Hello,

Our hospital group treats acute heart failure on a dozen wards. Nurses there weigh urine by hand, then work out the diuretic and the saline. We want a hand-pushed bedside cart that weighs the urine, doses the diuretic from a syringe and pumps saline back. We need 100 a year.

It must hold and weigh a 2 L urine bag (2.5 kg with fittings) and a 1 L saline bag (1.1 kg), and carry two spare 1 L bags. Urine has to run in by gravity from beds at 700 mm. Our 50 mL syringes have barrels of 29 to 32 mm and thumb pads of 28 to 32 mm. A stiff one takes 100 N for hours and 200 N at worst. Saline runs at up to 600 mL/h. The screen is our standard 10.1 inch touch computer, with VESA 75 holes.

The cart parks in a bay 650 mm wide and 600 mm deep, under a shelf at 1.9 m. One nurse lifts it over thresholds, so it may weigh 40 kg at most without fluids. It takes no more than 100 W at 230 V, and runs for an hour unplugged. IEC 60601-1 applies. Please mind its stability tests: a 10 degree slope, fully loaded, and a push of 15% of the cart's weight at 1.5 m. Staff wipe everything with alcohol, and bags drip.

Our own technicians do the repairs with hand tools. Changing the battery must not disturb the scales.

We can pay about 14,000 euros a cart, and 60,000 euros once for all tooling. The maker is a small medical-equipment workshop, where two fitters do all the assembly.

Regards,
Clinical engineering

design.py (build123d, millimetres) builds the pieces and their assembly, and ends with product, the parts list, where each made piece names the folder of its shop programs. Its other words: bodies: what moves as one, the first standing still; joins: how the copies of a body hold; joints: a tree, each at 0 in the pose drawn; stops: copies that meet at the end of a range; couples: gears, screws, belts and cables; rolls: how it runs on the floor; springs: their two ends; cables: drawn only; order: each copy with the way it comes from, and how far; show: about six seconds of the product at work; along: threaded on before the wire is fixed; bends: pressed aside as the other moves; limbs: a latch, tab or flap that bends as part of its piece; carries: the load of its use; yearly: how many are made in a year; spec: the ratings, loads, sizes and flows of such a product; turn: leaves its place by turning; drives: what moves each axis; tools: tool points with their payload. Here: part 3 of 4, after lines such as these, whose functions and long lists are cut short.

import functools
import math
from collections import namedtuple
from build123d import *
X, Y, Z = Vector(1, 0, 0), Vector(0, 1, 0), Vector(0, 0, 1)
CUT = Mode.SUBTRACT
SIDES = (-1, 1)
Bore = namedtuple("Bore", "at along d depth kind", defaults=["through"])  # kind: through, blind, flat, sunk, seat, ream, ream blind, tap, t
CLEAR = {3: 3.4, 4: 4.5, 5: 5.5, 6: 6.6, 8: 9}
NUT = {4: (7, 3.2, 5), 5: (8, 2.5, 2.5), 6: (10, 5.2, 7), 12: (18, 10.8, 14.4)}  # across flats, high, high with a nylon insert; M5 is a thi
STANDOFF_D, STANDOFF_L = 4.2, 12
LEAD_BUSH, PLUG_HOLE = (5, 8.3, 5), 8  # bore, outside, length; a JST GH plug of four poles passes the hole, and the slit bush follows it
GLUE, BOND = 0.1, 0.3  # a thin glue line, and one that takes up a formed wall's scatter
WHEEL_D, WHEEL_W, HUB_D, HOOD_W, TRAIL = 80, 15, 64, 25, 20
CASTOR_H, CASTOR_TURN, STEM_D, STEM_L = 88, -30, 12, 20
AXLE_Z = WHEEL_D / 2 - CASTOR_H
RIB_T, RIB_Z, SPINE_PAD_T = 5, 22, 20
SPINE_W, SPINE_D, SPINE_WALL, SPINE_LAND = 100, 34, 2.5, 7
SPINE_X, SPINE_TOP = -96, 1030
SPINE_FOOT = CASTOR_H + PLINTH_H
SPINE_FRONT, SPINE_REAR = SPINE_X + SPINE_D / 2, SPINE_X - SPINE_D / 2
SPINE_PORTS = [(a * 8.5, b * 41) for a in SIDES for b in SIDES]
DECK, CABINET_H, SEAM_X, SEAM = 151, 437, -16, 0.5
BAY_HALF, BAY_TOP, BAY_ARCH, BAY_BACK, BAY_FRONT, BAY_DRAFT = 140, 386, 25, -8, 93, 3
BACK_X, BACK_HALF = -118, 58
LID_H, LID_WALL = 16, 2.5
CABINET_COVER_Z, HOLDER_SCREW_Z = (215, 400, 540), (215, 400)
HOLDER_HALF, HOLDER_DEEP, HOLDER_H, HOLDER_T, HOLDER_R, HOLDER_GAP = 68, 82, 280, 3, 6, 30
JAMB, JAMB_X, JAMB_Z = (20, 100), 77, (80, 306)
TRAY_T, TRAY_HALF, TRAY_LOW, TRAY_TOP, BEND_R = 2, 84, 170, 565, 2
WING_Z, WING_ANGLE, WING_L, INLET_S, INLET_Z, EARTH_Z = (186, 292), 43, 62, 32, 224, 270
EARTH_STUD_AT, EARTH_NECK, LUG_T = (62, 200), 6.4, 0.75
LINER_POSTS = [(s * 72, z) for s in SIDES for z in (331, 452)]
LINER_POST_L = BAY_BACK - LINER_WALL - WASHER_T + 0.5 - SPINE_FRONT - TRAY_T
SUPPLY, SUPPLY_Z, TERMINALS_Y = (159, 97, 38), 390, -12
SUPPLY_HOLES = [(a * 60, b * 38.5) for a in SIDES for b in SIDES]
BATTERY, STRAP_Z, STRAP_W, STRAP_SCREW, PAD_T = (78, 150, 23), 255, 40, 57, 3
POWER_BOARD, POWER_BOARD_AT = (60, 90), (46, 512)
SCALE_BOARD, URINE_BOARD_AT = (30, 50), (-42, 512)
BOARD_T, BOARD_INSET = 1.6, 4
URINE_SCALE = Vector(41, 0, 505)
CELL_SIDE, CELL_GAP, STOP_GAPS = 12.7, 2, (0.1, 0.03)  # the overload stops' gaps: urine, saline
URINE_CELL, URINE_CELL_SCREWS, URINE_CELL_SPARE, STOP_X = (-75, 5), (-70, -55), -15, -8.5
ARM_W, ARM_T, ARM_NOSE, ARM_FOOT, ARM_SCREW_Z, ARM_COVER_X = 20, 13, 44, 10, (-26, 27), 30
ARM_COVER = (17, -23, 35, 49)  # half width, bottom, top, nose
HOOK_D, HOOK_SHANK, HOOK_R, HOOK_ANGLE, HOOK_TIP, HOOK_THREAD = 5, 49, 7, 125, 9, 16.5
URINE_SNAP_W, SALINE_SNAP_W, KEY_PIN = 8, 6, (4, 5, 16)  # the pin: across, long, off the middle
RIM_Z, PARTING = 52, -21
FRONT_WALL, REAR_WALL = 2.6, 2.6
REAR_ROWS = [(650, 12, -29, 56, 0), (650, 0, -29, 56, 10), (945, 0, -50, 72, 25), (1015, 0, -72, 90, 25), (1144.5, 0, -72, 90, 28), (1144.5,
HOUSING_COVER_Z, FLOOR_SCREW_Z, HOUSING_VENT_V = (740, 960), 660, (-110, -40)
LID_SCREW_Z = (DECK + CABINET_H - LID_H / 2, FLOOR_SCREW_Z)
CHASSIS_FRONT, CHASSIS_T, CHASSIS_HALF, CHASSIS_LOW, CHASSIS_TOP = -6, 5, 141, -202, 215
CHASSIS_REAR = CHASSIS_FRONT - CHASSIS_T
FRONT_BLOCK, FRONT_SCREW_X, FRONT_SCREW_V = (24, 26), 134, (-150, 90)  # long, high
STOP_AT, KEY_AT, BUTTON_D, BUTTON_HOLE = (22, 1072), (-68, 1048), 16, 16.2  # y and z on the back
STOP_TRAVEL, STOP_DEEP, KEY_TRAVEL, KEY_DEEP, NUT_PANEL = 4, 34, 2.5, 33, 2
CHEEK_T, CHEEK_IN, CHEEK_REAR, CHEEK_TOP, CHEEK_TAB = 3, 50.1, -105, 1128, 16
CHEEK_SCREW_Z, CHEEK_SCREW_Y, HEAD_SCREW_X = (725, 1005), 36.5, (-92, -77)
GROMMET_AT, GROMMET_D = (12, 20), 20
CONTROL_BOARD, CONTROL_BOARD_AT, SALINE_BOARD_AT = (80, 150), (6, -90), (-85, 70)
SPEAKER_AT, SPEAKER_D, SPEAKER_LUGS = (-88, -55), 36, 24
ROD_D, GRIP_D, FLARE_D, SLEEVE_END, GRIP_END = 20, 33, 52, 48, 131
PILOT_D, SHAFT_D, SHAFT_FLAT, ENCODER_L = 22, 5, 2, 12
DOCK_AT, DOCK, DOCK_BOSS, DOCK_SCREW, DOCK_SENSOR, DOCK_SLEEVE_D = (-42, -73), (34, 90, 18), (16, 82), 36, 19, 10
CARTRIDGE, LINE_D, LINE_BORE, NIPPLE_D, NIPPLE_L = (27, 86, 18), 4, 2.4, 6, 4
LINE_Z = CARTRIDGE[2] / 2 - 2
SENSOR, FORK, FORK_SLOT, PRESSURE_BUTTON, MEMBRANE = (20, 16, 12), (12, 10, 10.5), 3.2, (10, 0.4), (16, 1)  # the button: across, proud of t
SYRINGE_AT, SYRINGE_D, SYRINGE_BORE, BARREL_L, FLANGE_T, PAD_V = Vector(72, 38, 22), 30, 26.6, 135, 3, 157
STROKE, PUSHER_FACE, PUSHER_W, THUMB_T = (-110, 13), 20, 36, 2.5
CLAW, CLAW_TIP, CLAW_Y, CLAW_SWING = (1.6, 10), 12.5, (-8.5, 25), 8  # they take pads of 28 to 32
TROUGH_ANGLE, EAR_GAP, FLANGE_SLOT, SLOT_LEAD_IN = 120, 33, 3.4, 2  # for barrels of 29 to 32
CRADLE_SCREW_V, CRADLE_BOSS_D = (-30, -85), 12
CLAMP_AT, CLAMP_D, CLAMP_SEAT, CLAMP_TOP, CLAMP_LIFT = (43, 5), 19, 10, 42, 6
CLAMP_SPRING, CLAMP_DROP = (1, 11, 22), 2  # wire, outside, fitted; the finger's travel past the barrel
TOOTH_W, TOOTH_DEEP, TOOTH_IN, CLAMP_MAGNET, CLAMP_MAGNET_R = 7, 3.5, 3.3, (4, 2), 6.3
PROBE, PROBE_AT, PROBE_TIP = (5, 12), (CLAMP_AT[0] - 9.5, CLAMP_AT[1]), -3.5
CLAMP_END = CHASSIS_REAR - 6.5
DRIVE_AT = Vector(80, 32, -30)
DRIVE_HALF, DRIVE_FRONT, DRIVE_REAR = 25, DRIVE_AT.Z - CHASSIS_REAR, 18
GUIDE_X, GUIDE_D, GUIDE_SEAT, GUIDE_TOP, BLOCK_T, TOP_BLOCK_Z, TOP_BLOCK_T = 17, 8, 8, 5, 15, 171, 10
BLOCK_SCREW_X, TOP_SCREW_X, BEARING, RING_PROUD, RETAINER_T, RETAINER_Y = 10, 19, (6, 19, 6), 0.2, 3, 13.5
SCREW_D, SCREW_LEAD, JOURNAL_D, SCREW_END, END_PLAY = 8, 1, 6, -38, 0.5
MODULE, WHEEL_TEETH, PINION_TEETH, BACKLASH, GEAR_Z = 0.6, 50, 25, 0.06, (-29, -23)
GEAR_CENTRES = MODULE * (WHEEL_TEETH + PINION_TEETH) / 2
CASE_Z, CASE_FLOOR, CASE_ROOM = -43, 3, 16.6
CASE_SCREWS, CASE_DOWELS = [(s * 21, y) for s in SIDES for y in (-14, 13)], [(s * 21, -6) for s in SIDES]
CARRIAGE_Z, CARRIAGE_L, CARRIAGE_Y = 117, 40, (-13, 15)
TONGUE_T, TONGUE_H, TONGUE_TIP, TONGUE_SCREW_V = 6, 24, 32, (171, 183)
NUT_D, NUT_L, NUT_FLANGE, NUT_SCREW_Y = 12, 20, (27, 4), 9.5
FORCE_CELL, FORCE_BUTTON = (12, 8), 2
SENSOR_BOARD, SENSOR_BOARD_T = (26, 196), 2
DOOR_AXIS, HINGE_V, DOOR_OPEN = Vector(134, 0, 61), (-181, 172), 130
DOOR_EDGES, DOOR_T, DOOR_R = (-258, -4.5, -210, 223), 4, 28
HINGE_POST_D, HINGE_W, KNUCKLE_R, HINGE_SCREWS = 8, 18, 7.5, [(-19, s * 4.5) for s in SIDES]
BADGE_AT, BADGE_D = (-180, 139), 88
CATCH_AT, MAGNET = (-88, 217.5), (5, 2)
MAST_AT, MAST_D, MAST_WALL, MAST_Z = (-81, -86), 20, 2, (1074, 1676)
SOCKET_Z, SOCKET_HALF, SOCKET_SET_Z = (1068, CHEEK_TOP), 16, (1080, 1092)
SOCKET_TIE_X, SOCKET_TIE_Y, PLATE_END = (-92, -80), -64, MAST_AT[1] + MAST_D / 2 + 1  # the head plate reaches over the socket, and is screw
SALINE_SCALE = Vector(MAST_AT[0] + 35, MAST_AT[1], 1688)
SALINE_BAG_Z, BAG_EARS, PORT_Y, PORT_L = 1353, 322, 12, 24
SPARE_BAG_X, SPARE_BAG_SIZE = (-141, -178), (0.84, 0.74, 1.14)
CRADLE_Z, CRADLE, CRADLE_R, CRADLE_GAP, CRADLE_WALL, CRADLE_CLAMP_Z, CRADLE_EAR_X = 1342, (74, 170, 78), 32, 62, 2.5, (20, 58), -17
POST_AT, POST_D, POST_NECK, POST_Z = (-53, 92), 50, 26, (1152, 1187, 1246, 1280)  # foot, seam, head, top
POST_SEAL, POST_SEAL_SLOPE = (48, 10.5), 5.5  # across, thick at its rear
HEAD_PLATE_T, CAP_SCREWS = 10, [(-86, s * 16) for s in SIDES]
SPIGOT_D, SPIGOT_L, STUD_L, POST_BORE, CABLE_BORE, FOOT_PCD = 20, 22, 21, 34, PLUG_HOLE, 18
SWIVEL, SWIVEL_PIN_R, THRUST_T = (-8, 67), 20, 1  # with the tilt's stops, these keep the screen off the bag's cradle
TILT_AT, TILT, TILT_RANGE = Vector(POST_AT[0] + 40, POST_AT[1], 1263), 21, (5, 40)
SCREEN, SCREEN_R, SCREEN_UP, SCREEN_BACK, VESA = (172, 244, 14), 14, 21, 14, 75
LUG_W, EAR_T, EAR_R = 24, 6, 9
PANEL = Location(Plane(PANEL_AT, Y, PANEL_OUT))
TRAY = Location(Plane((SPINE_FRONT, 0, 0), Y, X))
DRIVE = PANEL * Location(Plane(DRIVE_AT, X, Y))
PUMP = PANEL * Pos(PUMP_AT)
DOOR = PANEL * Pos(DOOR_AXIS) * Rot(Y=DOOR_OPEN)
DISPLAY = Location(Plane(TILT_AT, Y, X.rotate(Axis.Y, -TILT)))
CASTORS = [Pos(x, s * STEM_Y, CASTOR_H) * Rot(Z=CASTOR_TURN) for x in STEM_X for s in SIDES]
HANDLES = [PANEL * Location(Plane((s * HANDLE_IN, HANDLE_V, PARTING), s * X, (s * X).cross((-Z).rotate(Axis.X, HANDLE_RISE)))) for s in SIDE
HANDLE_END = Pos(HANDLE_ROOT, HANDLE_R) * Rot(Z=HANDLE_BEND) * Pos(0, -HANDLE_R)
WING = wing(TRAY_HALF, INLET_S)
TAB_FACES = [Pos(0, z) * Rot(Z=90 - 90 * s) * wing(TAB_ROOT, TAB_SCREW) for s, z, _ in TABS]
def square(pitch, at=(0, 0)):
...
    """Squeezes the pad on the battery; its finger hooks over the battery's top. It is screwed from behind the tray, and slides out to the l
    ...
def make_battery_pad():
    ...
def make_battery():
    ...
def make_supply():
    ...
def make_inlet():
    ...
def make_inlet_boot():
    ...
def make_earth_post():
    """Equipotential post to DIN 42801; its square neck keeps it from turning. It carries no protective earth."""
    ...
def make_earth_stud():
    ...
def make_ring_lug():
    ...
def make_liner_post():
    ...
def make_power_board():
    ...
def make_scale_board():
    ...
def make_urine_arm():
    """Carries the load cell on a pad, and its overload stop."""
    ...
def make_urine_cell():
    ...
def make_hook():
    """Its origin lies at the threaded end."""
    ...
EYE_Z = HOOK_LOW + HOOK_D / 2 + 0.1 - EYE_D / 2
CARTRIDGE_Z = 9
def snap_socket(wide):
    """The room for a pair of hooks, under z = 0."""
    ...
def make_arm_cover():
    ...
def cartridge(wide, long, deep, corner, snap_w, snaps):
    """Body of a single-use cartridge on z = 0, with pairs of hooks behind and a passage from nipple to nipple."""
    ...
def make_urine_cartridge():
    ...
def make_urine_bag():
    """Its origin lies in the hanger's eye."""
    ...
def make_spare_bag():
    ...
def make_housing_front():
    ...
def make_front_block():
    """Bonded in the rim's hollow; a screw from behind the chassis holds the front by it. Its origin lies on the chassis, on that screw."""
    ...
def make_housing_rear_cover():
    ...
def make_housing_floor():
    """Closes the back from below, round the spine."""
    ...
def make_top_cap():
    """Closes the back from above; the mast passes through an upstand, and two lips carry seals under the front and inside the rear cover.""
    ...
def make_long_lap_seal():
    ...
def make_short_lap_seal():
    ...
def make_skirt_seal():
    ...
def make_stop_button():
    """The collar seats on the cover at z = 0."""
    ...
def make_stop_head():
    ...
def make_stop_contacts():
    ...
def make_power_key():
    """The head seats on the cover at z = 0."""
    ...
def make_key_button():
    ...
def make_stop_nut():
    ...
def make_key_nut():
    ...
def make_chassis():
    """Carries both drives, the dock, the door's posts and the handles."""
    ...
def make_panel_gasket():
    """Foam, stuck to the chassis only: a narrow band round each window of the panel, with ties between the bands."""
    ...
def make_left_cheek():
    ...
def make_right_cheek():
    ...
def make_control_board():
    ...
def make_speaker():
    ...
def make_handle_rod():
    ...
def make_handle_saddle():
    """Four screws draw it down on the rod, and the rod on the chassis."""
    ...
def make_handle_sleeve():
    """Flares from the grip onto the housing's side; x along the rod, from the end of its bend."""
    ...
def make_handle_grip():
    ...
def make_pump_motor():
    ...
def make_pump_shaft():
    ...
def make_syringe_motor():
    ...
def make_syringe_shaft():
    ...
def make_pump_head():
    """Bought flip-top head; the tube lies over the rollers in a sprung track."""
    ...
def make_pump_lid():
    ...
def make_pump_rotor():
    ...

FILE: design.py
def make_cartridge_dock():
    wide, long, high = DOCK
    with BuildPart() as dock:
        block(span(wide), span(long), (0.2, high), 6)
        chamfer(dock.edges().group_by(Axis.Z)[-1], 1.5)
        block(span(DOCK_BOSS[0]), span(DOCK_BOSS[1]), (CHASSIS_FRONT, 0.2), 4)
        block((-wide / 2 - 3, 1 - wide / 2), span(12, DOCK_SENSOR), span(7, 12), 3, Axis.X)  # the lug on its left side
        for s in SIDES:
            add(Pos(0, s * DOCK_SCREW, high) * snap_socket(SALINE_SNAP_W), mode=CUT)
            peg(DOCK_SLEEVE_D, (0, s * DOCK_SENSOR, CHASSIS_FRONT), -Z, CHASSIS_T + 1)  # keeps the lead off the chassis
            block(span(SENSOR[0] + 0.2), span(SENSOR[1] + 0.2, s * DOCK_SENSOR), (high - SENSOR[2], high), mode=CUT)
            drill([Bore((0, s * DOCK_SENSOR, high), -Z, PLUG_HOLE - 1, 31), Bore((0, s * DOCK_SCREW, high), -Z, CLEAR[3], 30), Bore((0, s * DOCK_SCREW, high), -Z, 6.2, high - 1, "flat")])
    return dock.part


def make_air_detector():
    """Its fork stands out of the dock into the cartridge, and squeezes the bare tube there by a fifth."""
    top, slot, floor = SENSOR[2] + FORK[2], FORK_SLOT / 2, SENSOR[2] + LINE_Z - LINE_D / 2 - 0.5
    with BuildPart() as sensor:
        block(span(SENSOR[0]), span(SENSOR[1]), (0, SENSOR[2]), 1)
        block(span(FORK[0]), span(FORK[1]), (SENSOR[2], top), 1)
        extrude(outline(mirrored([(floor, slot, 0), (top - 1.2, slot, 0), (top, slot + 0.9, 0)]), Plane((0, 0, 0), Z, Y)), FORK[1], both=True, mode=CUT)
    return sensor.part


def make_pressure_sensor():
    """Its button stands proud of the dock, into the cartridge's membrane."""
    with BuildPart() as sensor:
        block(span(SENSOR[0]), span(SENSOR[1]), (0, SENSOR[2] - 2), 1)
        peg(PRESSURE_BUTTON[0], (0, 0, SENSOR[2] - 2), Z, 2 + PRESSURE_BUTTON[1])
    return sensor.part


FORK_ROOM = (FORK[0] + 1, FORK[1] + 6, FORK[2] + 1)
BARE_TUBE_L = FORK_ROOM[1] + 6


def make_saline_cartridge():
    """The line crosses a pocket in its back as bare tube, which a rib pushes home in the air detector's fork; the fork lets it seat one way up only."""
    with BuildPart() as body:
        add(cartridge(*CARTRIDGE, 5, SALINE_SNAP_W, [s * DOCK_SCREW for s in SIDES]))
        pocket = span(FORK_ROOM[1], DOCK_SENSOR)
        block(span(FORK_ROOM[0]), pocket, (0, FORK_ROOM[2]), 1, mode=CUT)
        block(span(FORK_SLOT - 0.8), pocket, (LINE_Z + LINE_D / 2 + 0.3, FORK_ROOM[2]))
        peg(LINE_D, (0, DOCK_SENSOR - BARE_TUBE_L / 2, LINE_Z), Y, BARE_TUBE_L, CUT)
        peg(MEMBRANE[0], (0, -DOCK_SENSOR, 0), Z, MEMBRANE[1], CUT)  # the chamber over the pressure sensor
        peg(MEMBRANE[0] - 4, (0, -DOCK_SENSOR, 0), Z, LINE_Z + 2, CUT)
    return body.part


def make_cartridge_tube():
    return make_ring(LINE_BORE, LINE_D, BARE_TUBE_L)


def make_cartridge_membrane():
    return make_pin(*MEMBRANE, 0.1)


VALVE_L = 14


def make_line_valve():
    """On the cartridge's outlet. It opens at 0.2 bar, and the bag's head is 0.13 at most: nothing runs when the pump's lid is lifted. Its inside is left out"""
    socket = NIPPLE_D / 2 + GLUE / 2
    with BuildPart() as valve:
        add(turned((socket, 0), (4.5, 0), (4.5, 8), (3, 10), (3, VALVE_L), (LINE_BORE / 2, VALVE_L), (LINE_BORE / 2, NIPPLE_L), (socket, NIPPLE_L)))
    return valve.part


# ---------------------------------------------------------------- syringe drive


def make_bearing_block():
    """The bearings stand just proud, so that the retainer clamps their outer rings."""
    with BuildPart() as plate:
        block(span(2 * DRIVE_HALF), (DRIVE_FRONT, DRIVE_REAR), (-BLOCK_T, -RING_PROUD), 2)
        drill([BEARING_SEAT, Bore((0, 0, 0), -Z, SHOULDER_D, BLOCK_T), *BEARING_BLOCK_TOP, *BEARING_BLOCK_UNDER, *BEARING_BLOCK_SIDES])
    return plate.part


def make_top_block():
    """The screw's far journal floats in this bearing."""
    with BuildPart() as plate:
        block(span(2 * DRIVE_HALF), (DRIVE_FRONT, DRIVE_REAR), (0, TOP_BLOCK_T), 2)
        drill([TOP_SEAT, Bore((0, 0, 0), Z, SHOULDER_D, TOP_BLOCK_T), *TOP_BLOCK_HOLES, *TOP_BLOCK_SIDES])
    return plate.part


def make_bearing_retainer():
    with BuildPart() as retainer:
        with BuildSketch():
            RectangleRounded(24, 2 * DRIVE_REAR, 5)
            Circle(SHOULDER_D / 2, mode=CUT)
        extrude(amount=RETAINER_T)
        drill(RETAINER_HOLES)
    return retainer.part


JOURNAL_TOP = TOP_BLOCK_Z


def make_lead_screw():
    """M8 x 1 between two journals, M6 for the lock nut, and a flat for the wheel's set screw."""
    r, j, top = SCREW_D / 2, JOURNAL_D / 2, JOURNAL_TOP + BEARING[2] + 1
    with BuildPart() as screw:
        add(turned((0, SCREW_END), (j - 0.6, SCREW_END), (j, SCREW_END + 0.6), (j, 0), (r, 0), (r, JOURNAL_TOP), (j, JOURNAL_TOP), (j, top - 0.4), (j - 0.4, top), (0, top)))
        block(span(JOURNAL_D), (j - 0.5, j), span(6, GEAR_Z[0] + WHEEL_SET.at[2]), mode=CUT)
    return screw.part


def make_gear_wheel():
    wide, hub = GEAR_Z[1] - GEAR_Z[0], -2 * BEARING[2] - GEAR_Z[0]
    with BuildPart() as wheel:
        extrude(gear_teeth(WHEEL_TEETH), wide, Z)
        add(turned((0, wide), (8, wide), (8, hub - 4), (4.75, hub - 4), (4.75, hub), (0, hub)))  # its nose bears on the inner ring
        drill([Bore((0, 0, 0), Z, JOURNAL_D + 0.02, hub), WHEEL_SET])
    return wheel.part


def make_pinion():
    with BuildPart() as pinion:
        extrude(gear_teeth(PINION_TEETH), GEAR_Z[1] - GEAR_Z[0] + 1, Z)
        peg(13, (0, 0, 0), -Z, 7)
        drill([Bore((0, 0, -7), Z, SHAFT_D + 0.02, 14), PINION_SET])
    return pinion.part


def make_gear_case():
    """A cup under the bearing block, with the motor on its floor: NEMA 14 face, four M3 on a 26 square, pilot 22."""
    rear, neck = GEAR_CENTRES + 18.5, CASE_ROOM + 2.4
    with BuildPart() as case:
        extrude(outline([(-DRIVE_HALF, DRIVE_FRONT, 2), (DRIVE_HALF, DRIVE_FRONT, 2), (DRIVE_HALF, DRIVE_REAR, 4), (neck, DRIVE_REAR + 10, 10), (neck, rear, 6), (-neck, rear, 6), (-neck, DRIVE_REAR + 10, 10), (-DRIVE_HALF, DRIVE_REAR, 4)]), CASE_H, -Z)
        extrude(outline([(-CASE_ROOM, -CASE_ROOM, 16), (CASE_ROOM, -CASE_ROOM, 16), (CASE_ROOM, rear - 2, 4.5), (-CASE_ROOM, rear - 2, 4.5)]), CASE_H - CASE_FLOOR, -Z, mode=CUT)
        drill([CASE_PILOT, *CASE_HOLES, *CASE_MOTOR_HOLES])
    return case.part


def carriage_outline(tongue):
    (front, rear), (left, right), tip = CARRIAGE_Y, span(TONGUE_T, TONGUE_X), DRIVE_AT.Z - TONGUE_TIP
    nose = [(left, front, 5.2), (left, tip, 0), (right, tip, 0), (right, front, 5.2)] if tongue else []
    return [(-DRIVE_HALF, front, 3), *nose, (DRIVE_HALF, front, 3), (DRIVE_HALF, rear, 3), (-DRIVE_HALF, rear, 3)]


def make_carriage():
    """Its tongue reaches through the panel into the pusher."""
    with BuildPart() as carriage:
        extrude(outline(carriage_outline(False)), CARRIAGE_L - TONGUE_H, Z)
        extrude(outline(carriage_outline(True), Plane.XY.offset(CARRIAGE_L - TONGUE_H)), TONGUE_H, Z)
        drill([*CARRIAGE_HOLES, *CARRIAGE_SIDES])
    return carriage.part


def make_lead_nut():
    rim, thick = NUT_FLANGE
    with BuildPart() as nut:
        add(turned((SCREW_D / 2, -thick), (rim / 2, -thick), (rim / 2, 0), (NUT_D / 2 - 0.02, 0), (NUT_D / 2 - 0.02, NUT_L - thick - 0.5), (NUT_D / 2 - 0.5, NUT_L - thick), (SCREW_D / 2, NUT_L - thick)))
        block(span(16), span(2 * rim), (-thick, NUT_L), mode=Mode.INTERSECT)
        drill(NUT_HOLES)
    return nut.part


SENSOR_BOARD_Z = (TOP_BLOCK_Z + TOP_BLOCK_T - BLOCK_T) / 2
SENSOR_BOARD_HOLES = [(-SENSOR_BOARD_X, z - SENSOR_BOARD_Z) for z in (-BLOCK_T / 2, TOP_BLOCK_Z + TOP_BLOCK_T / 2)]


def make_sensor_board():
    return bare_board(SENSOR_BOARD, SENSOR_BOARD_HOLES, SENSOR_BOARD_T)


LIP_W, LIP_T, LIP_GAP, LIP_V = 14, 1, 0.6, (SLOT_V[0] - 4, DRIVE_AT.Y + TOP_BLOCK_Z - 0.5)

def make_slot_lip():
    """Two of them close the slot against splashes over its whole length, and the tongue bends them aside where it stands. They are drawn flat"""
    with BuildPart() as lip:
        block((LIP_GAP / 2, LIP_GAP / 2 + LIP_W), LIP_V, span(LIP_T), 1)
    return lip.part


# ---------------------------------------------------------------- syringe, pusher and clamp


def make_pusher():
    """Open below: the drive runs it down on a syringe of any fill until its two claws have sprung over the pad and the force cell feels it. The pad leaves to the front.
    Its origin lies on the syringe's axis at the pad."""
    floor, face, half = 1.5 - SYRINGE_AT.Z, PUSHER_FACE, PUSHER_W / 2
    (thick, wide), (nose, root), catch = CLAW, CLAW_Y, -THUMB_T - 0.3
    with BuildPart() as pusher:
        extrude(outline([(-half, FORCE_BUTTON, 4), (half, FORCE_BUTTON, 4), (half, 38, 7), (-half, 38, 7)], Plane.XY.offset(floor)), face - floor, Z)
        fillet(pusher.edges().group_by(Axis.Z)[-1], 3)
        claw = [(half, root + 1), (half - thick, root + 1), (half - thick, catch), (CLAW_TIP, catch), (CLAW_TIP, catch - 0.5), (half - thick + 0.4, nose), (half, nose)]
        for s in SIDES:
            block(sorted((s * (CLAW_TIP - 1), s * (half + 1))), (0, root), span(wide + 2), mode=CUT)
            extrude(outline([(s * x, y, 0) for x, y in claw]), wide / 2, Z, both=True)
        block(span(TONGUE_T + 0.3), (TONGUE_V - PAD_V - 0.15, TONGUE_V - PAD_V + TONGUE_H + 0.15), (floor, TONGUE_TIP - SYRINGE_AT.Z), mode=CUT)
        peg(FORCE_CELL[0] + 0.2, (0, 0, 0), Y, FORCE_CELL[1] + 1, CUT)
        block(span(4), (5, 9), (floor, 0), mode=CUT)  # the force cell's lead
        for v in TONGUE_SCREW_V:
            drill([Bore((0, v - PAD_V, face), -Z, 3, 12, "sunk")])
    return pusher.part


def make_force_cell():
    with BuildPart() as cell:
        add(turned((0, 0), (2, 0), (2, FORCE_BUTTON), (FORCE_CELL[0] / 2, FORCE_BUTTON), (FORCE_CELL[0] / 2, FORCE_CELL[1]), (0, FORCE_CELL[1])))
    return cell.part


def make_syringe_barrel():
    """Its origin lies in the flange's top; z up the axis."""
    r, bore = SYRINGE_D / 2, SYRINGE_BORE / 2
    with BuildPart() as barrel:
        add(turned((0, 0), (r, 0), (r, -BARREL_L), (5, -BARREL_L - 7), (5, -BARREL_L - 22), (3.5, -BARREL_L - 23), (3, -BARREL_L - 42), (0, -BARREL_L - 42)))
        block(span(52), span(SYRINGE_D + 1), (-FLANGE_T, 0), 12)
        add(turned((0, 1), (bore, 1), (bore, 1 - BARREL_L), (1, -BARREL_L - 5), (1, -BARREL_L - 43), (0, -BARREL_L - 43)), mode=CUT)
        with BuildSketch(*[Plane.XY.offset(1 - BARREL_L + ml * 1000 / (math.pi * bore**2)) for ml in range(0, 55, 5)]):  # a tick at each 5 mL
            Circle(r + 1)
            Circle(r - 0.25, mode=CUT)
            with Locations((0, -r)):
                Rectangle(16, r, mode=Mode.INTERSECT)
        extrude(amount=0.6, mode=CUT)
    return barrel.part


def make_syringe_plunger():
    """Its origin lies in the pad's top."""
    length, r = PAD_V - SYRINGE_AT.Y + BARREL_L + STROKE[0] - 1, SYRINGE_BORE / 2 - 0.02
    with BuildPart() as plunger:
        peg(28, (0, 0, 0), -Z, THUMB_T)
        for x, y in ((18, 1.6), (1.6, 18)):
            block(span(x), span(y), (-20, -2))
            block(span(x * 1.3), span(y * 1.3), (8 - length, -20))
        add(turned((0, 10 - length), (r, 10 - length), (r, -length), (0, -length - 3)))
    return plunger.part


BOSS_TOP = CLAMP_SEAT - CLAMP_DROP
TOOTH_TIP = BOSS_TOP - TOOTH_DEEP


def make_syringe_cradle():
    """A vee for the barrel, two slotted ears for its flange, and the clamp's boss, notched for shut and open; its origin lies on the panel under the flange."""
    axis, half = SYRINGE_AT.Z, math.radians(TROUGH_ANGLE / 2)
    clamp = (CLAMP_AT[0] - SYRINGE_AT.X, CLAMP_AT[1] - SYRINGE_AT.Y)
    apex, top, low, high = axis - SYRINGE_D / 2 / math.sin(half), axis + 4, -FLANGE_T, FLANGE_SLOT - FLANGE_T
    with BuildPart() as cradle:
        block(span(24), (-BARREL_L - 4, 0), (0.2, 11), 4)
        block(span(58), (low - 4.5, high + 3.5), (0.2, top), 3, Axis.Y)
        block((clamp[0], 0), span(CLAMP_D - 5, clamp[1]), (0.2, 5))
        peg(CLAMP_D + 2, (*clamp, 0.2), Z, BOSS_TOP - 0.2)
        for x, y in (clamp, *((0, v - SYRINGE_AT.Y) for v in CRADLE_SCREW_V)):
            peg(CRADLE_BOSS_D, (x, y, CHASSIS_FRONT), Z, 7)
        vee = [(apex, 0, 0), (apex + EAR_GAP / 2 / math.tan(half), EAR_GAP / 2, 0), (top, EAR_GAP / 2, 0)]
        extrude(outline(mirrored(vee), Plane((0, 10, 0), Z, Y)), BARREL_L + 20, -Y, mode=CUT)
        slot = [(low, axis - 16), (high, axis - 16), (high, top - 4), (high + SLOT_LEAD_IN, top), (low - SLOT_LEAD_IN, top), (low, top - 4)]
        extrude(outline([(y, z, 0) for y, z in slot], Plane.YZ), 26.5, both=True, mode=CUT)
        block(span(PUSHER_W + 4), (0, 10), (axis - CLAW[1] / 2 - 2, top), mode=CUT)  # room for the claws
        with Locations((*clamp, TOOTH_TIP - CLAMP_DROP - 0.5)):
            with PolarLocations(0, 2, 90, 180):
                Box(CLAMP_D, TOOTH_W + 0.4, CLAMP_SEAT, align=(Align.MIN, Align.CENTER, Align.MIN), mode=CUT)
        drill([Bore((*clamp, CLAMP_SEAT), -Z, 6.3, CLAMP_SEAT - CHASSIS_FRONT)])
        for v in CRADLE_SCREW_V:
            drill([Bore((0, v - SYRINGE_AT.Y, 11), -Z, 6.5, 10, "flat"), Bore((0, v - SYRINGE_AT.Y, 1), -Z, CLEAR[3], 8)])
    return cradle.part


CLAMP_FLOOR = CLAMP_SEAT + 4
CLAMP_HEAD = CLAMP_FLOOR + CLAMP_SPRING[2]


def make_clamp_finger():
    """Pulled out against its spring and turned aside to load a syringe; its tooth drops into a notch at shut and at open, and the magnet in the tooth tells the barrel's size."""
    top = SYRINGE_AT.Z + SYRINGE_D / 2
    with BuildPart() as finger:
        peg(CLAMP_D, (0, 0, TOOTH_TIP), Z, CLAMP_SEAT - TOOTH_TIP)
        block((-CLAMP_D, -TOOTH_IN), span(TOOTH_W), (TOOTH_TIP, CLAMP_SEAT), mode=Mode.INTERSECT)
        peg(CLAMP_D, (0, 0, CLAMP_SEAT), Z, CLAMP_TOP - CLAMP_SEAT)
        block((0, SYRINGE_AT.X - CLAMP_AT[0] + 5), span(12), (top, CLAMP_TOP), 5)
        drill([Bore((0, 0, CLAMP_TOP), -Z, CLAMP_SPRING[1] + 1.3, CLAMP_TOP - CLAMP_FLOOR, "flat"), Bore((0, 0, CLAMP_FLOOR), -Z, 6.2, CLAMP_FLOOR - CLAMP_SEAT),
               Bore((-CLAMP_MAGNET_R, 0, TOOTH_TIP), Z, CLAMP_MAGNET[0] + GLUE, CLAMP_MAGNET[1], "flat")])
    return finger.part


def make_clamp_sensor():
    return make_pin(*PROBE)


def make_clamp_stem():
    """Screwed through the chassis and locked by a nut; its step limits the finger's lift."""
    step, head = CLAMP_FLOOR + CLAMP_LIFT, CLAMP_SPRING[1] / 2 + 0.5
    with BuildPart() as stem:
        add(turned((0, CLAMP_END), (1.5, CLAMP_END), (2, CLAMP_END + 0.5), (2, CHASSIS_FRONT - 1.4), (1.5, CHASSIS_FRONT - 1.4), (1.5, CHASSIS_FRONT), (3, CHASSIS_FRONT), (3, step), (4, step), (4, CLAMP_HEAD), (head, CLAMP_HEAD), (head, CLAMP_HEAD + 4), (0, CLAMP_HEAD + 4)))
        block(span(20), span(1.5), (CLAMP_HEAD + 2.5, CLAMP_HEAD + 4), mode=CUT)
    return stem.part


def make_clamp_spring():
    wire, outside, length = CLAMP_SPRING
    return make_ring(outside - 2 * wire, outside, length)


# ---------------------------------------------------------------- door


DOOR_MAGNET = (CATCH_AT[0] - DOOR_AXIS.X, CATCH_AT[1])


def door_outline():
    free, near, low, high = DOOR_EDGES
    notches = [p for v in HINGE_V for p in ((near, v - HINGE_W / 2 - 1, 0), (-KNUCKLE_R - 3, v - HINGE_W / 2 - 1, 3.2), (-KNUCKLE_R - 3, v + HINGE_W / 2 + 1, 3.2), (near, v + HINGE_W / 2 + 1, 0))]
    return [(free, low, DOOR_R), (near, low, DOOR_R - 10), *notches, (near, high, DOOR_R), (free, high, DOOR_R)]


def make_door():
    with BuildPart() as door:
        extrude(outline(door_outline()), DOOR_T, -Z)
        drill([*DOOR_HOLES, Bore((*DOOR_MAGNET, -DOOR_T), Z, MAGNET[0] + 0.1, MAGNET[1], "flat")])
    return door.part


def make_door_badge():
    r = BADGE_D / 2
    with BuildPart() as badge:
        add(turned((0, 0), (r, 0), (r, 4), (r - 1, 5), (r - 3, 5), (r - 6, 2), (0, 2)))
    return badge.part


def make_hinge_leaf():
    """A fork round the post; the floor of its slot stops the door."""
    with BuildPart() as leaf:
        with BuildSketch(Plane.XZ) as side:
            Circle(KNUCKLE_R)
            Rectangle(6 - HINGE_SCREWS[0][0], LEAF_T, align=(Align.MAX, Align.MIN))
            fillet(side.vertices().filter_by(lambda v: -KNUCKLE_R - 1 < v.X < 0), 3.2)
        extrude(amount=HINGE_W / 2, both=True)
        with BuildSketch(Plane(Rot(Y=-LEAF_TURN)).offset(HINGE_POST_D / 2 + 0.1)):
            Rectangle(3 * KNUCKLE_R, LEAF_SLOT)
        extrude(amount=-2 * KNUCKLE_R, mode=CUT)
        drill([LEAF_EYE, *LEAF_TAPS])
    return leaf.part


def make_hinge_post():
    """Stands on the chassis and passes through the rim."""
    with BuildPart() as post:
        peg(HINGE_POST_D, (0, 0, 0), Z, HINGE_POST_L)
        with Locations((0, 0, HINGE_POST_L)):
            Sphere(HINGE_POST_D / 2)
        drill([HINGE_POST_FOOT, HINGE_POST_EYE])
    return post.part


CATCH_Z = RIM_Z + GLUE
CATCH_H = DOOR_AXIS.Z - DOOR_T - CATCH_Z


def make_door_catch():
    """Holds the door off the rim, so that the lines pass under it."""
    with BuildPart() as catch:
        add(turned((0, -2), (1.4, -2), (1.4, 0), (4, 0), (4, CATCH_H), (MAGNET[0] / 2 + 0.05, CATCH_H), (MAGNET[0] / 2 + 0.05, CATCH_H - MAGNET[1]), (0, CATCH_H - MAGNET[1])))
    return catch.part


# ---------------------------------------------------------------- screen and post


def cable_slot():
    """The screen's cable leaves the post through this slot; its plug passes the hole at the slot's end."""
    x, y = POST_AT
    with BuildSketch() as slot:
        SlotCenterPoint(((x + PLATE_CABLE_X) / 2, y), (x, y), PLATE_SLOT)
    return slot.sketch


def make_head_plate():
    """Ties the two cheeks and the mast's socket together, and carries the post."""
    x, y = POST_AT
    rear, front = HEAD_SCREW_X[0] - 8, HEAD_SCREW_X[1] + 8
    with BuildPart() as plate:
        extrude(outline([(rear, PLATE_END, 4), (front, PLATE_END, 4), (front, y - 40, 20), (x + 15, y - 14, 14), (x + 15, y + 15, 14), (rear + 10, y + 15, 8), (rear, y - 15, 20)]), HEAD_PLATE_T, Z)
        extrude(cable_slot(), HEAD_PLATE_T, Z, mode=CUT)
        drill([PLATE_WAY, *PLATE_HOLES, *PLATE_FOOT_SCREWS])
    return plate.part


FOOT_SEAM = POST_Z[1] - FOOT_Z
FOOT_STUD = FOOT_SEAM + SPIGOT_L


def make_post_foot():
    """The post turns on its spigot; a nut on its hollow M12 stud sets the friction."""
    r, bore, flare, top = POST_D / 2, CABLE_BORE / 2, POST_Z[0] - FOOT_Z, FOOT_STUD + STUD_L
    with BuildPart() as foot:
        add(turned((bore, 0), (POST_NECK / 2, 0), (POST_NECK / 2, flare), (r - 1, flare), (r, flare + 1), (r, FOOT_SEAM - 0.5), (r - 0.5, FOOT_SEAM), (SPIGOT_D / 2 - 0.03, FOOT_SEAM), (SPIGOT_D / 2 - 0.03, FOOT_STUD - 0.5),
                   (SPIGOT_D / 2 - 0.5, FOOT_STUD), (6, FOOT_STUD), (6, top - 1.2), (4.8, top), (bore, top)))
        drill(FOOT_HOLES)
    return foot.part


def make_post_seal():
    """A sponge ring under the foot's flare, over the notch in the housing's top, whose slope it follows."""
    r, thick = POST_SEAL[0] / 2, POST_SEAL[1]
    with BuildPart() as seal:
        add(turned((POST_NECK / 2 - 0.3, 0), (r, 0), (r - 0.3, -thick - 1), (POST_NECK / 2, -thick - 1)))
        split(bisect_by=Plane(Pos(-r, 0, -thick) * Rot(Y=-POST_SEAL_SLOPE)), keep=Keep.TOP)
    return seal.part


def make_thrust_washer():
    return make_ring(SPIGOT_D + 0.2, POST_BORE, THRUST_T)


POST_FLOOR = SPIGOT_L - THRUST_T + 1
SWIVEL_SLOT, SWIVEL_SLOT_DEEP = (180 - SWIVEL[1], 180 - SWIVEL[0]), 5


def make_post():
    r = POST_D / 2
    with BuildPart() as post:
        add(turned((SPIGOT_D / 2, 0), (r - 0.5, 0), (r, 0.5), (r - 1, POST_L), (POST_BORE / 2, POST_L), (POST_BORE / 2, POST_FLOOR), (SPIGOT_D / 2, POST_FLOOR)))
        with BuildSketch():  # the stop pin runs in this groove
            SlotArc(CenterArc((0, 0), SWIVEL_PIN_R, SWIVEL_SLOT[0], SWIVEL_SLOT[1] - SWIVEL_SLOT[0], mode=Mode.PRIVATE), 4.1)
        extrude(amount=SWIVEL_SLOT_DEEP, mode=CUT)
        drill([POST_HOLE])
    return post.part


def make_post_head():
    """Dome on the post, with the lug of the tilt pivot; two faces of the lug stop the screen."""
    r, high = POST_D / 2 - 1, POST_Z[3] - POST_Z[2]
    pivot = Vector(TILT_AT.X - POST_AT[0], TILT_AT.Z - POST_Z[2])
    on_stop = lambda tilt, along: (*tuple(pivot + Vector(SCREEN_BACK, along).rotate(Axis.Z, tilt))[:2], 0)
    low, steep = TILT_RANGE
    with BuildPart() as head:
        add(turned((0, 0), (r, 0), (r - 1, high), (0, high)))
        fillet(head.edges().group_by(Axis.Z)[-1], 8)
        peg(POST_BORE - 0.3, (0, 0, 0), -Z, 13)
        extrude(outline([(10, 4, 0), on_stop(low, -11), on_stop(low, -2), (*tuple(pivot + Vector(SCREEN_BACK - 1.5, 0).rotate(Axis.Z, (low + steep) / 2))[:2], 0), on_stop(steep, 2), on_stop(steep, 10), (10, high - 3, 0)], Plane.XZ.offset(-LUG_W / 2)), LUG_W, -Y)
        peg(22, (0, 0, -13), Z, high + 9, CUT)
        drill([Bore((pivot.X, -LUG_W / 2, pivot.Y), Y, 6.2, LUG_W), Bore((0, 0, 9), Vector(math.cos(math.radians(52)), math.sin(math.radians(52)), 0), PLUG_HOLE, r),
               Bore((0, POST_BORE / 2, -7), -Y, 4, 6)])
    return head.part


TILT_WASHER_D, TILT_WASHER_T = 18, 1.6
TILT_SPRING, TILT_SPRINGS = (6.2, 12.5, 0.7), 4  # DIN 2093 A: bore, outside, thick
TILT_SPRING_FREE, TILT_SPRING_SQUEEZE = 1, 0.15
TILT_SPRING_H = TILT_SPRING_FREE - TILT_SPRING_SQUEEZE
EAR_IN = span(LUG_W + 2 * TILT_WASHER_T)
DISPLAY_BOSS = 3


def make_tilt_spring():
    """Disc spring at its fitted height; the discs lie rim to rim in pairs, and follow the ears and the lug as these creep."""
    bore, outside, thick = TILT_SPRING
    with BuildPart() as disc:
        add(turned((bore / 2, TILT_SPRING_H - thick), (outside / 2, 0), (outside / 2, thick), (bore / 2, TILT_SPRING_H)))
    return disc.part


def make_screen_case():
    """Its origin lies on the tilt axis; the panel is screwed in on a 75 square."""
    wide, long, deep = SCREEN
    face = SCREEN_BACK + deep
    with BuildPart() as case:
        block(span(wide), span(long, SCREEN_UP), (SCREEN_BACK, face), SCREEN_R)
        fillet(case.edges().group_by(Axis.Z)[0], 6)
        block(span(wide - 4), span(long - 4, SCREEN_UP), (face - 2, face), SCREEN_R - 2, mode=CUT)
        with BuildPart(mode=CUT) as room:
            block(span(wide - 8), span(long - 8, SCREEN_UP), (SCREEN_BACK + 2, face), SCREEN_R - 4)
            fillet(room.edges().group_by(Axis.Z)[0], 3)
        block(span(VESA + 20), span(VESA + 20, SCREEN_UP), (SCREEN_BACK + 1, SCREEN_BACK + DISPLAY_BOSS), 8)  # the panel's seat
        for x in (EAR_IN[0] - EAR_T, EAR_IN[1]):  # ears, which run up as ribs to the upper screws
            extrude(outline([(-22, SCREEN_BACK + 1, 0), (-EAR_R + 1, -EAR_R, EAR_R - 1), (EAR_R - 1, -EAR_R, EAR_R - 1), (SCREEN_UP + VESA / 2 + 8, SCREEN_BACK + 1, 0)], Plane.YZ.offset(x)), EAR_T, X)
        drill([Bore((-30, 0, 0), X, 6.2, 60), Bore((24, -12, SCREEN_BACK), Z, PLUG_HOLE, 3), *(Bore((x, y, SCREEN_BACK), Z, CLEAR[4], DISPLAY_BOSS) for x, y in square(VESA, (0, SCREEN_UP)))])
    return case.part


def make_touch_panel():
    wide, long, deep = SCREEN
    face = SCREEN_BACK + deep
    with BuildPart() as panel:
        block(span(wide - 4.6), span(long - 4.6, SCREEN_UP), (face - 1.8, face), SCREEN_R - 2.3)
        block(span(wide - 18), span(long - 18, SCREEN_UP), (SCREEN_BACK + DISPLAY_BOSS, face - 1.8), 4)
        for x, y in square(VESA, (0, SCREEN_UP)):
            peg(4, (x, y, SCREEN_BACK + DISPLAY_BOSS), Z, 6, CUT)
    return panel.part


# ---------------------------------------------------------------- places

BASE, SPINE, CABINET = Pos(Z=CASTOR_H), Pos(SPINE_X, 0, SPINE_FOOT), Pos(Z=DECK)
URINE, SALINE, CHEEKS, HEAD_PLATE = Pos(URINE_SCALE), Pos(SALINE_SCALE), Pos(SPINE_X, 0, SPINE_TOP), Pos(Z=CHEEK_TOP)
SOCKET, BAG_CRADLE, FOOT, POST = Pos(*MAST_AT, SOCKET_Z[1]), Pos(*MAST_AT, CRADLE_Z), Pos(*POST_AT, FOOT_Z), Pos(*POST_AT, POST_Z[1] + THRUST_T)
CARRIAGE, GEAR_CASE, GEAR_WHEEL = (DRIVE * Pos(Z=z) for z in (CARRIAGE_Z, -BLOCK_T, GEAR_Z[0]))
SYRINGE_MOTOR = DRIVE * Pos(0, GEAR_CENTRES, CASE_Z)
MOTOR_SHAFT = SYRINGE_MOTOR * Rot(Z=-90 % (360 / PINION_TEETH) - 360 / PINION_TEETH)  # a tooth of the pinion faces the wheel
PINION = MOTOR_SHAFT * Pos(Z=GEAR_Z[0] - 0.5 - CASE_Z)
DOCK_PLACE, CLAMP, PUSHER = PANEL * Pos(DOCK_AT), PANEL * Pos(CLAMP_AT), PANEL * Pos(SYRINGE_AT.X, PAD_V, SYRINGE_AT.Z)
OVER, UPRIGHT = Rot(X=180), Rot(X=-90)
BEHIND_CHASSIS = PANEL * Pos(Z=CHASSIS_FRONT - STANDOFF_L)
POWER, URINE_BOARD = (TRAY * Pos(*at, STANDOFF_L) for at in (POWER_BOARD_AT, URINE_BOARD_AT))
CONTROL, SALINE_BOARD = BEHIND_CHASSIS * Pos(CONTROL_BOARD_AT) * Rot(Y=180), BEHIND_CHASSIS * Pos(SALINE_BOARD_AT) * OVER
SENSORS = DRIVE * Location(Plane((0, DRIVE_REAR, SENSOR_BOARD_Z), -X, Y))
INLET, EARTH = (TRAY * WING * Pos(0, z) for z in (INLET_Z, EARTH_Z))
TILT_BOLT = DISPLAY * Rot(Y=90)
SALINE_BAG_AT = Vector(SALINE_SCALE.X + HOOK_R, SALINE_SCALE.Y, SALINE_BAG_Z)
DRIP_AT = SALINE_BAG_AT + (0, PORT_Y, -PORT_L)
URINE_CARTRIDGE = URINE * Location(Plane((ARM_COVER[3], 0, CARTRIDGE_Z), Y, X))
COVER_SCREW_Z = (*CABINET_COVER_Z, *HOUSING_COVER_Z)
BEARING_Z = (-2 * BEARING[2], -BEARING[2], JOURNAL_TOP + END_PLAY)
LID, SALINE_CARTRIDGE = CABINET * Pos(Z=CABINET_H - LID_H), DOCK_PLACE * Pos(Z=DOCK[2])
STOP, KEY = (Location(Plane((BACK_X, *at), Y, -X)) for at in (STOP_AT, KEY_AT))
FRONT_BLOCKS = [PANEL * Pos(s * FRONT_SCREW_X, v, CHASSIS_FRONT) * Rot(Z=90 - 90 * s) for s in SIDES for v in FRONT_SCREW_V]
STUD, LOCK_WASHER = TRAY * Pos(EARTH_STUD_AT), (4.1, 7.6, 0.9)
LUG_Z = TRAY_T + LOCK_WASHER[2]  # the inlet's earth lies lowest, under a nut of its own
LUGS = [STUD * Pos(Z=LUG_Z + z) * Rot(Z=turn) for z, turn in ((0, -90), (LUG_T + NUT[4][1], 110), (2 * LUG_T + NUT[4][1], 70))]
GUIDE_L = GUIDE_SEAT + TOP_BLOCK_Z + GUIDE_TOP


def facing(at, way):
    return Location(Plane(at, z_dir=way))


def into(frame, holes, back=0):
    """Places of screws that enter these holes, each head so far back from its mouth."""
    return [frame * facing(Vector(hole.at) - hole.along * back, -hole.along) for hole in holes]


def rear_screws(levels, back=0):
    return [facing((BACK_X - back, 0, z), -X) for z in levels]


if __name__ == "__main__":
    cap, button, sunk, grub = make_cap_screw, make_button_screw, make_sunk_screw, make_set_screw
    stem, hood, hubs, tyre = make_castor_stem(), make_castor_hood(), make_castor_hubs(), make_castor_tyre()
    hook, scale_board, cover_washer, liner_post, jamb = make_hook(), make_scale_board(), make_cover_washer(), make_liner_post(), make_jamb_block()
    rod, saddle, sleeve, grip = make_handle_rod(), make_handle_saddle(), make_handle_sleeve(), make_handle_grip()
    leaf, hinge_post, lip, spare_bag, clinch = make_hinge_leaf(), make_hinge_post(), make_slot_lip(), make_spare_bag(), make_clinch_nut(4)
    inner, outer, bush = make_inner_ring(), make_outer_ring(), make_guide_bush()
    standoff, magnet, lead_bush = make_ring(3, STANDOFF_D, STANDOFF_L), make_pin(*MAGNET, 0.1), make_ring(*LEAD_BUSH)
    axles = [castor * Pos(TRAIL, 0, AXLE_Z) * UPRIGHT for castor in CASTORS]
    standoffs = [*(TRAY * Pos(at) for at in TRAY_STANDOFFS), *(PANEL * Pos(*at, CHASSIS_FRONT) * OVER for at in CHASSIS_STANDOFFS)]
    front_block, lug = make_front_block(), make_ring_lug()
    washer, tilt_spring, ear_out = make_ring(6.4, 12, 1.6), make_tilt_spring(), EAR_IN[1] + EAR_T + 1.6
    assembly = Compound(children=[
        BASE * make_base(),  # Base-1
        BASE * make_ballast(),  # Ballast-1
        *[place * sunk(6, 45) for place in into(BASE, BALLAST_HOLES)],  # Ballast screw
        *[place * stem for place in CASTORS],  # Castor stem
        *[place * hood for place in CASTORS],  # Castor hood
        *[place * hubs for place in axles],  # Castor hubs
        *[place * Pos(Z=z) * tyre for place in axles for z in (HOOD_W / 2 + 0.5, -HOOD_W / 2 - 0.5 - WHEEL_W)],  # Castor tyre
        SPINE * make_spine(),  # Spine-1
        *[SPINE * Pos(*at, -SPINE_PAD_T) * OVER * cap(8, 35) for at in SPINE_PORTS],  # Spine screw

        TRAY * make_power_tray(),  # Power tray-1
        *[place * button(5, 10) for place in into(SPINE, SPINE_FRONT_HOLES[:3], TRAY_T)],  # Tray screw
        TRAY * Pos(0, SUPPLY_Z, TRAY_T) * make_supply(),  # Supply-1
        *[TRAY * Pos(x, SUPPLY_Z + y) * OVER * button(3, 4) for x, y in SUPPLY_HOLES],  # Supply screw
        TRAY * Pos(0, TRAY_LOW - BEND_R, TRAY_T) * make_battery(),  # Battery-1
        TRAY * Pos(0, STRAP_Z, TRAY_T + BATTERY[2]) * make_battery_pad(),  # Battery pad-1
        TRAY * Pos(0, STRAP_Z, TRAY_T) * make_battery_strap(),  # Battery strap-1
        *[place * button(4, 8) for place in into(TRAY, STRAP_HOLES)],  # Strap screw
        *[place * OVER * clinch for place in into(TRAY, STRAP_HOLES, -2 * TRAY_T)],  # Strap nut
        *[place * OVER * clinch for place in into(TRAY, TAB_HOLES, -TRAY_T)],  # Tab nut
        INLET * make_inlet(),  # Mains inlet-1
        INLET * make_inlet_boot(),  # Inlet boot-1
        *[INLET * Pos(s * 20, 0, 3) * sunk(3, 8) for s in SIDES],  # Inlet screw
        *[place * OVER * make_clinch_nut(3) for place in into(TRAY, INLET_HOLES, -TRAY_T)],  # Inlet nut
        EARTH * make_earth_post(),  # Earth post-1
        EARTH * Pos(Z=-TRAY_T) * OVER * make_ring(6.1, 11.8, 1.6),  # Earth washer-1
        EARTH * Pos(Z=-TRAY_T - 1.6) * OVER * make_nut(6),  # Earth nut-1
        STUD * make_earth_stud(),  # Earth stud-1
        STUD * Pos(Z=TRAY_T) * make_ring(*LOCK_WASHER),  # Stud washer-1
        *[place * lug for place in LUGS],  # Earth lug
        *[place * Pos(Z=LUG_T) * make_nut(4) for place in LUGS[::2]],  # Stud nut
        *[place * standoff for place in standoffs],  # Standoff
        *[place * Pos(Z=STANDOFF_L + BOARD_T) * button(3, 6) for place in standoffs],  # Board screw
        POWER * make_power_board(),  # Power board-1
        *[place * scale_board for place in (URINE_BOARD, SALINE_BOARD)],  # Scale board
        *[TRAY * Pos(*at, TRAY_T) * liner_post for at in LINER_POSTS],  # Liner post
        *[TRAY * Pos(at) * OVER * button(4, 10) for at in LINER_POSTS],  # Liner post screw
        *[TRAY * Pos(*at, TRAY_T + LINER_POST_L) * cover_washer for at in LINER_POSTS],  # Liner washer

        URINE * make_urine_arm(),  # Urine arm-1
        *[place * cap(6, 20) for place in into(URINE, ARM_FOOT_HOLES)],  # Arm screw
        URINE * make_urine_cell(),  # Urine cell-1
        *[URINE * Pos(x, 0, -CELL_GAP - ARM_T) * OVER * cap(4, 25) for x in URINE_CELL_SCREWS],  # Urine cell screw
        *[scale * Pos(STOP_X, 0, -gap - 8) * OVER * grub(4, 8) for scale, gap in zip((URINE, SALINE), STOP_GAPS)],  # Overload stop
        *[scale * Pos(Z=HOOK_THREAD) * hook for scale in (URINE, SALINE)],  # Hook
        *[scale * Pos(Z=CELL_SIDE) * make_nut(HOOK_D) for scale in (URINE, SALINE)],  # Hook nut
        URINE * make_arm_cover(),  # Arm cover-1
        URINE * Pos(ARM_COVER_X, 0, ARM_COVER[1]) * OVER * button(4, 16),  # Arm cover screw-1
        URINE_CARTRIDGE * make_urine_cartridge(),  # Urine cartridge-1
        URINE * Pos(HOOK_R, 0, EYE_Z) * make_urine_bag(),  # Urine bag-1

        CABINET * make_cabinet_shell(),  # Cabinet shell-1
        CABINET * make_bay_liner(),  # Bay liner-1
        *[Pos(Z=DECK + z) * side * jamb for side in (OVER, Pos()) for z in JAMB_Z],  # Jamb block
        *[facing((BAY_BACK, y, z), X) * button(4, 12) for y, z in LINER_POSTS],  # Liner screw
        LID * make_cabinet_top(),  # Cabinet top-1
        LID * Pos(SEAM_X - SEAM, 0, LID_LAP_Z) * make_lid_seal(),  # Lid seal-1
        LID * Pos(SPINE_X, 0, LID_H) * make_spine_collar(),  # Spine collar-1
        CABINET * make_cabinet_rear_cover(),  # Cabinet rear cover-1
        *[facing((SPINE_REAR, 0, z), -X) * cover_washer for z in COVER_SCREW_Z],  # Cover washer
        *[place * make_ring(4.3, 9, 0.5) for place in rear_screws(LID_SCREW_Z)],  # Lid spring

        *[place * button(4, 12) for place in rear_screws(LID_SCREW_Z, 0.5) + rear_screws(COVER_SCREW_Z[2:])],  # Cover screw
        *[TRAY * face * cover_washer for face in TAB_FACES],  # Wing washer
        *[place * button(4, 12) for place in WING_SCREWS],  # Wing screw
        Location(Plane((BACK_X, 0, DECK), -Y, -X)) * make_bag_holder(),  # Bag holder-1
        *[place * button(4, 16) for place in rear_screws(HOLDER_SCREW_Z, HOLDER_T)],  # Holder screw
        *[Pos(x, 0, DECK + HOLDER_T + PORT_L) * spare_bag for x in SPARE_BAG_X],  # Spare bag

        PANEL * make_chassis(),  # Chassis-1
        PANEL * Pos(Z=CHASSIS_FRONT) * make_panel_gasket(),  # Panel gasket-1
        PANEL * make_housing_front(),  # Housing front-1
        *[place * front_block for place in FRONT_BLOCKS],  # Front block
        *[place * OVER * make_insert(4, 8) for place in FRONT_BLOCKS],  # Front insert
        *[place * button(4, 12) for place in into(PANEL, FRONT_SCREWS)],  # Front screw
        PANEL * make_housing_rear_cover(),  # Housing rear cover-1
        STOP * make_stop_button(),  # Stop button-1
        STOP * make_stop_head(),  # Stop head-1
        STOP * Pos(Z=NUT_PANEL - REAR_WALL) * make_stop_nut(),  # Stop nut-1
        STOP * make_stop_contacts(),  # Stop contacts-1
        KEY * make_power_key(),  # Power key-1
        KEY * make_key_button(),  # Key button-1
        KEY * Pos(Z=NUT_PANEL - REAR_WALL) * make_key_nut(),  # Key nut-1
        PANEL * make_housing_floor(),  # Housing floor-1
        PANEL * make_top_cap(),  # Top cap-1
        PANEL * make_long_lap_seal(),  # Long lap seal-1
        PANEL * make_short_lap_seal(),  # Short lap seal-1
        PANEL * make_skirt_seal(),  # Skirt seal-1
        *[Pos(*at, REAR_ROWS[-1][0]) * button(4, 16) for at in CAP_SCREWS],  # Top cap screw
        CHEEKS * make_left_cheek(),  # Left cheek-1
        CHEEKS * make_right_cheek(),  # Right cheek-1
        *[place * cap(6, 16) for place in into(SPINE, SPINE_SIDE_HOLES, CHEEK_IN + CHEEK_T - SPINE_W / 2)],  # Cheek screw
        *[place * button(4, 8) for place in into(PANEL, CHEEK_TAPS, CHEEK_T)],  # Tab screw
        *[place * Pos(Z=-HEAD_PLATE_T - CHEEK_T) * OVER * clinch for place in into(HEAD_PLATE, PLATE_SCREWS)],  # Clinch nut
        CHEEKS * facing((GROMMET_AT[0], CHEEK_IN, GROMMET_AT[1]), Y) * make_grommet(),  # Grommet-1
        CONTROL * make_control_board(),  # Control board-1
        BEHIND_CHASSIS * Pos(SPEAKER_AT) * OVER * make_speaker(),  # Speaker-1
        *[place * rod for place in HANDLES],  # Handle rod
        *[PANEL * Pos(*at, CHASSIS_REAR - 0.3) * OVER * saddle for at in SADDLE_AT],  # Handle saddle
        *[place * sunk(5, 16) for place in into(PANEL, HANDLE_SCREWS)],  # Saddle screw
        *[place * HANDLE_END * sleeve for place in HANDLES],  # Handle sleeve
        *[place * HANDLE_END * Pos(SLEEVE_END, 0) * Rot(Y=90) * grip for place in HANDLES],  # Handle grip

        PUMP * Pos(Z=CHASSIS_REAR) * make_pump_motor(),  # Pump motor-1
        PUMP * Pos(Z=CHASSIS_REAR) * make_pump_shaft(),  # Pump shaft-1
        *[place * sunk(3, 8) for place in into(PANEL, PUMP_MOTOR_SCREWS)],  # Pump motor screw
        PUMP * make_pump_head(),  # Pump head-1
        PUMP * make_pump_lid(),  # Pump lid-1
        PUMP * make_pump_rotor(),  # Pump rotor-1
        *[place * cap(3, 12) for place in into(PANEL, PUMP_HEAD_SCREWS)],  # Pump head screw
        DOCK_PLACE * make_cartridge_dock(),  # Cartridge dock-1
        *[place * cap(3, 12) for place in into(PANEL, [*DOCK_TAPS, *CRADLE_TAPS], 1 - CHASSIS_FRONT)],  # Panel screw
        DOCK_PLACE * Pos(0, DOCK_SENSOR, DOCK[2] - SENSOR[2]) * make_air_detector(),  # Air detector-1
        DOCK_PLACE * Pos(0, -DOCK_SENSOR, DOCK[2] - SENSOR[2]) * make_pressure_sensor(),  # Pressure sensor-1
        SALINE_CARTRIDGE * make_saline_cartridge(),  # Saline cartridge-1
        SALINE_CARTRIDGE * Pos(0, DOCK_SENSOR - BARE_TUBE_L / 2, LINE_Z) * UPRIGHT * make_cartridge_tube(),  # Cartridge tube-1
        SALINE_CARTRIDGE * Pos(0, -DOCK_SENSOR) * make_cartridge_membrane(),  # Cartridge membrane-1
        SALINE_CARTRIDGE * Pos(0, -CARTRIDGE[1] / 2, LINE_Z) * Rot(X=90) * make_line_valve(),  # Line valve-1

        DRIVE * make_bearing_block(),  # Bearing block-1
        DRIVE * Pos(Z=TOP_BLOCK_Z) * make_top_block(),  # Top block-1
        *[place * sunk(4, 12) for place in into(PANEL, DRIVE_SCREWS)],  # Drive screw
        *[DRIVE * Pos(s * GUIDE_X, 0, -GUIDE_SEAT) * make_pin(GUIDE_D, GUIDE_L) for s in SIDES],  # Guide rod
        *[DRIVE * Pos(Z=z) * outer for z in BEARING_Z],  # Bearing outer
        *[DRIVE * Pos(Z=z) * inner for z in BEARING_Z],  # Bearing inner
        DRIVE * make_bearing_retainer(),  # Bearing retainer-1
        *[place * sunk(3, 8) for place in into(DRIVE, RETAINER_HOLES)],  # Retainer screw
        DRIVE * make_lead_screw(),  # Lead screw-1
        GEAR_WHEEL * make_gear_wheel(),  # Gear wheel-1
        GEAR_WHEEL * OVER * make_nut(6, True),  # Lock nut-1
        *[place * grub(3, 4) for place in into(GEAR_WHEEL, [WHEEL_SET], -1.5) + into(PINION, [PINION_SET], -0.5)],  # Gear set screw
        GEAR_CASE * make_gear_case(),  # Gear case-1
        *[GEAR_CASE * Pos(*at, -4) * make_pin(3, 8) for at in CASE_DOWELS],  # Case dowel
        *[GEAR_CASE * Pos(*at, -CASE_H) * OVER * cap(3, 35) for at in CASE_SCREWS],  # Case screw
        SYRINGE_MOTOR * make_syringe_motor(),  # Syringe motor-1
        MOTOR_SHAFT * make_syringe_shaft(),  # Syringe shaft-1
        *[place * cap(3, 6) for place in into(GEAR_CASE, CASE_MOTOR_HOLES)],  # Syringe motor screw
        PINION * make_pinion(),  # Pinion-1
        CARRIAGE * make_carriage(),  # Carriage-1
        *[CARRIAGE * end * Pos(s * GUIDE_X, 0) * bush for end in (Pos(), Pos(Z=CARRIAGE_L) * OVER) for s in SIDES],  # Guide bush
        CARRIAGE * make_lead_nut(),  # Lead nut-1
        *[place * sunk(3, 10) for place in into(CARRIAGE, NUT_HOLES)],  # Lead nut screw
        into(CARRIAGE, CARRIAGE_SIDES[-1:], -MAGNET[1])[0] * magnet,  # Carriage magnet-1
        SENSORS * make_sensor_board(),  # Sensor board-1
        *[SENSORS * Pos(*at, SENSOR_BOARD_T) * button(3, 6) for at in SENSOR_BOARD_HOLES],  # Sensor board screw
        *[PANEL * Pos(SYRINGE_AT.X, 0, CHASSIS_REAR - LIP_T / 2) * Rot(Y=turn) * lip for turn in (0, 180)],  # Slot lip
        PUSHER * make_pusher(),  # Pusher-1
        *[PUSHER * Pos(0, v - PAD_V, PUSHER_FACE) * sunk(3, 16) for v in TONGUE_SCREW_V],  # Pusher screw
        PUSHER * UPRIGHT * make_force_cell(),  # Force cell-1
        PUSHER * UPRIGHT * Rot(Z=45) * make_syringe_plunger(),  # Syringe plunger-1
        PANEL * Pos(SYRINGE_AT) * UPRIGHT * make_syringe_barrel(),  # Syringe barrel-1
        PANEL * Pos(SYRINGE_AT.X, SYRINGE_AT.Y) * make_syringe_cradle(),  # Syringe cradle-1
        CLAMP * make_clamp_finger(),  # Clamp finger-1
        CLAMP * Pos(-CLAMP_MAGNET_R, 0, TOOTH_TIP) * make_pin(*CLAMP_MAGNET, 0.2),  # Clamp magnet-1
        PANEL * Pos(*PROBE_AT, PROBE_TIP - PROBE[1]) * make_clamp_sensor(),  # Clamp sensor-1
        CLAMP * make_clamp_stem(),  # Clamp stem-1
        CLAMP * Pos(Z=CHASSIS_REAR) * OVER * make_nut(4, True),  # Stem nut-1
        CLAMP * Pos(Z=CLAMP_FLOOR) * make_clamp_spring(),  # Clamp spring-1

        *[PANEL * Pos(DOOR_AXIS.X, v, CHASSIS_FRONT) * hinge_post for v in HINGE_V],  # Hinge post
        *[place * cap(4, 12) for place in into(PANEL, HINGE_POST_SCREWS)],  # Hinge post screw
        *[PANEL * Pos(DOOR_AXIS + Y * (v - HINGE_W / 2)) * UPRIGHT * make_pin(3, HINGE_W) for v in HINGE_V],  # Hinge pin
        *[DOOR * Pos(0, v) * leaf for v in HINGE_V],  # Hinge leaf
        *[place * button(3, 8) for place in into(DOOR, DOOR_HOLES)],  # Leaf screw
        DOOR * make_door(),  # Door-1
        DOOR * Pos(BADGE_AT) * make_door_badge(),  # Door badge-1
        DOOR * Pos(*DOOR_MAGNET, -DOOR_T) * magnet,  # Door magnet-1
        PANEL * Pos(*CATCH_AT, CATCH_Z) * make_door_catch(),  # Door catch-1
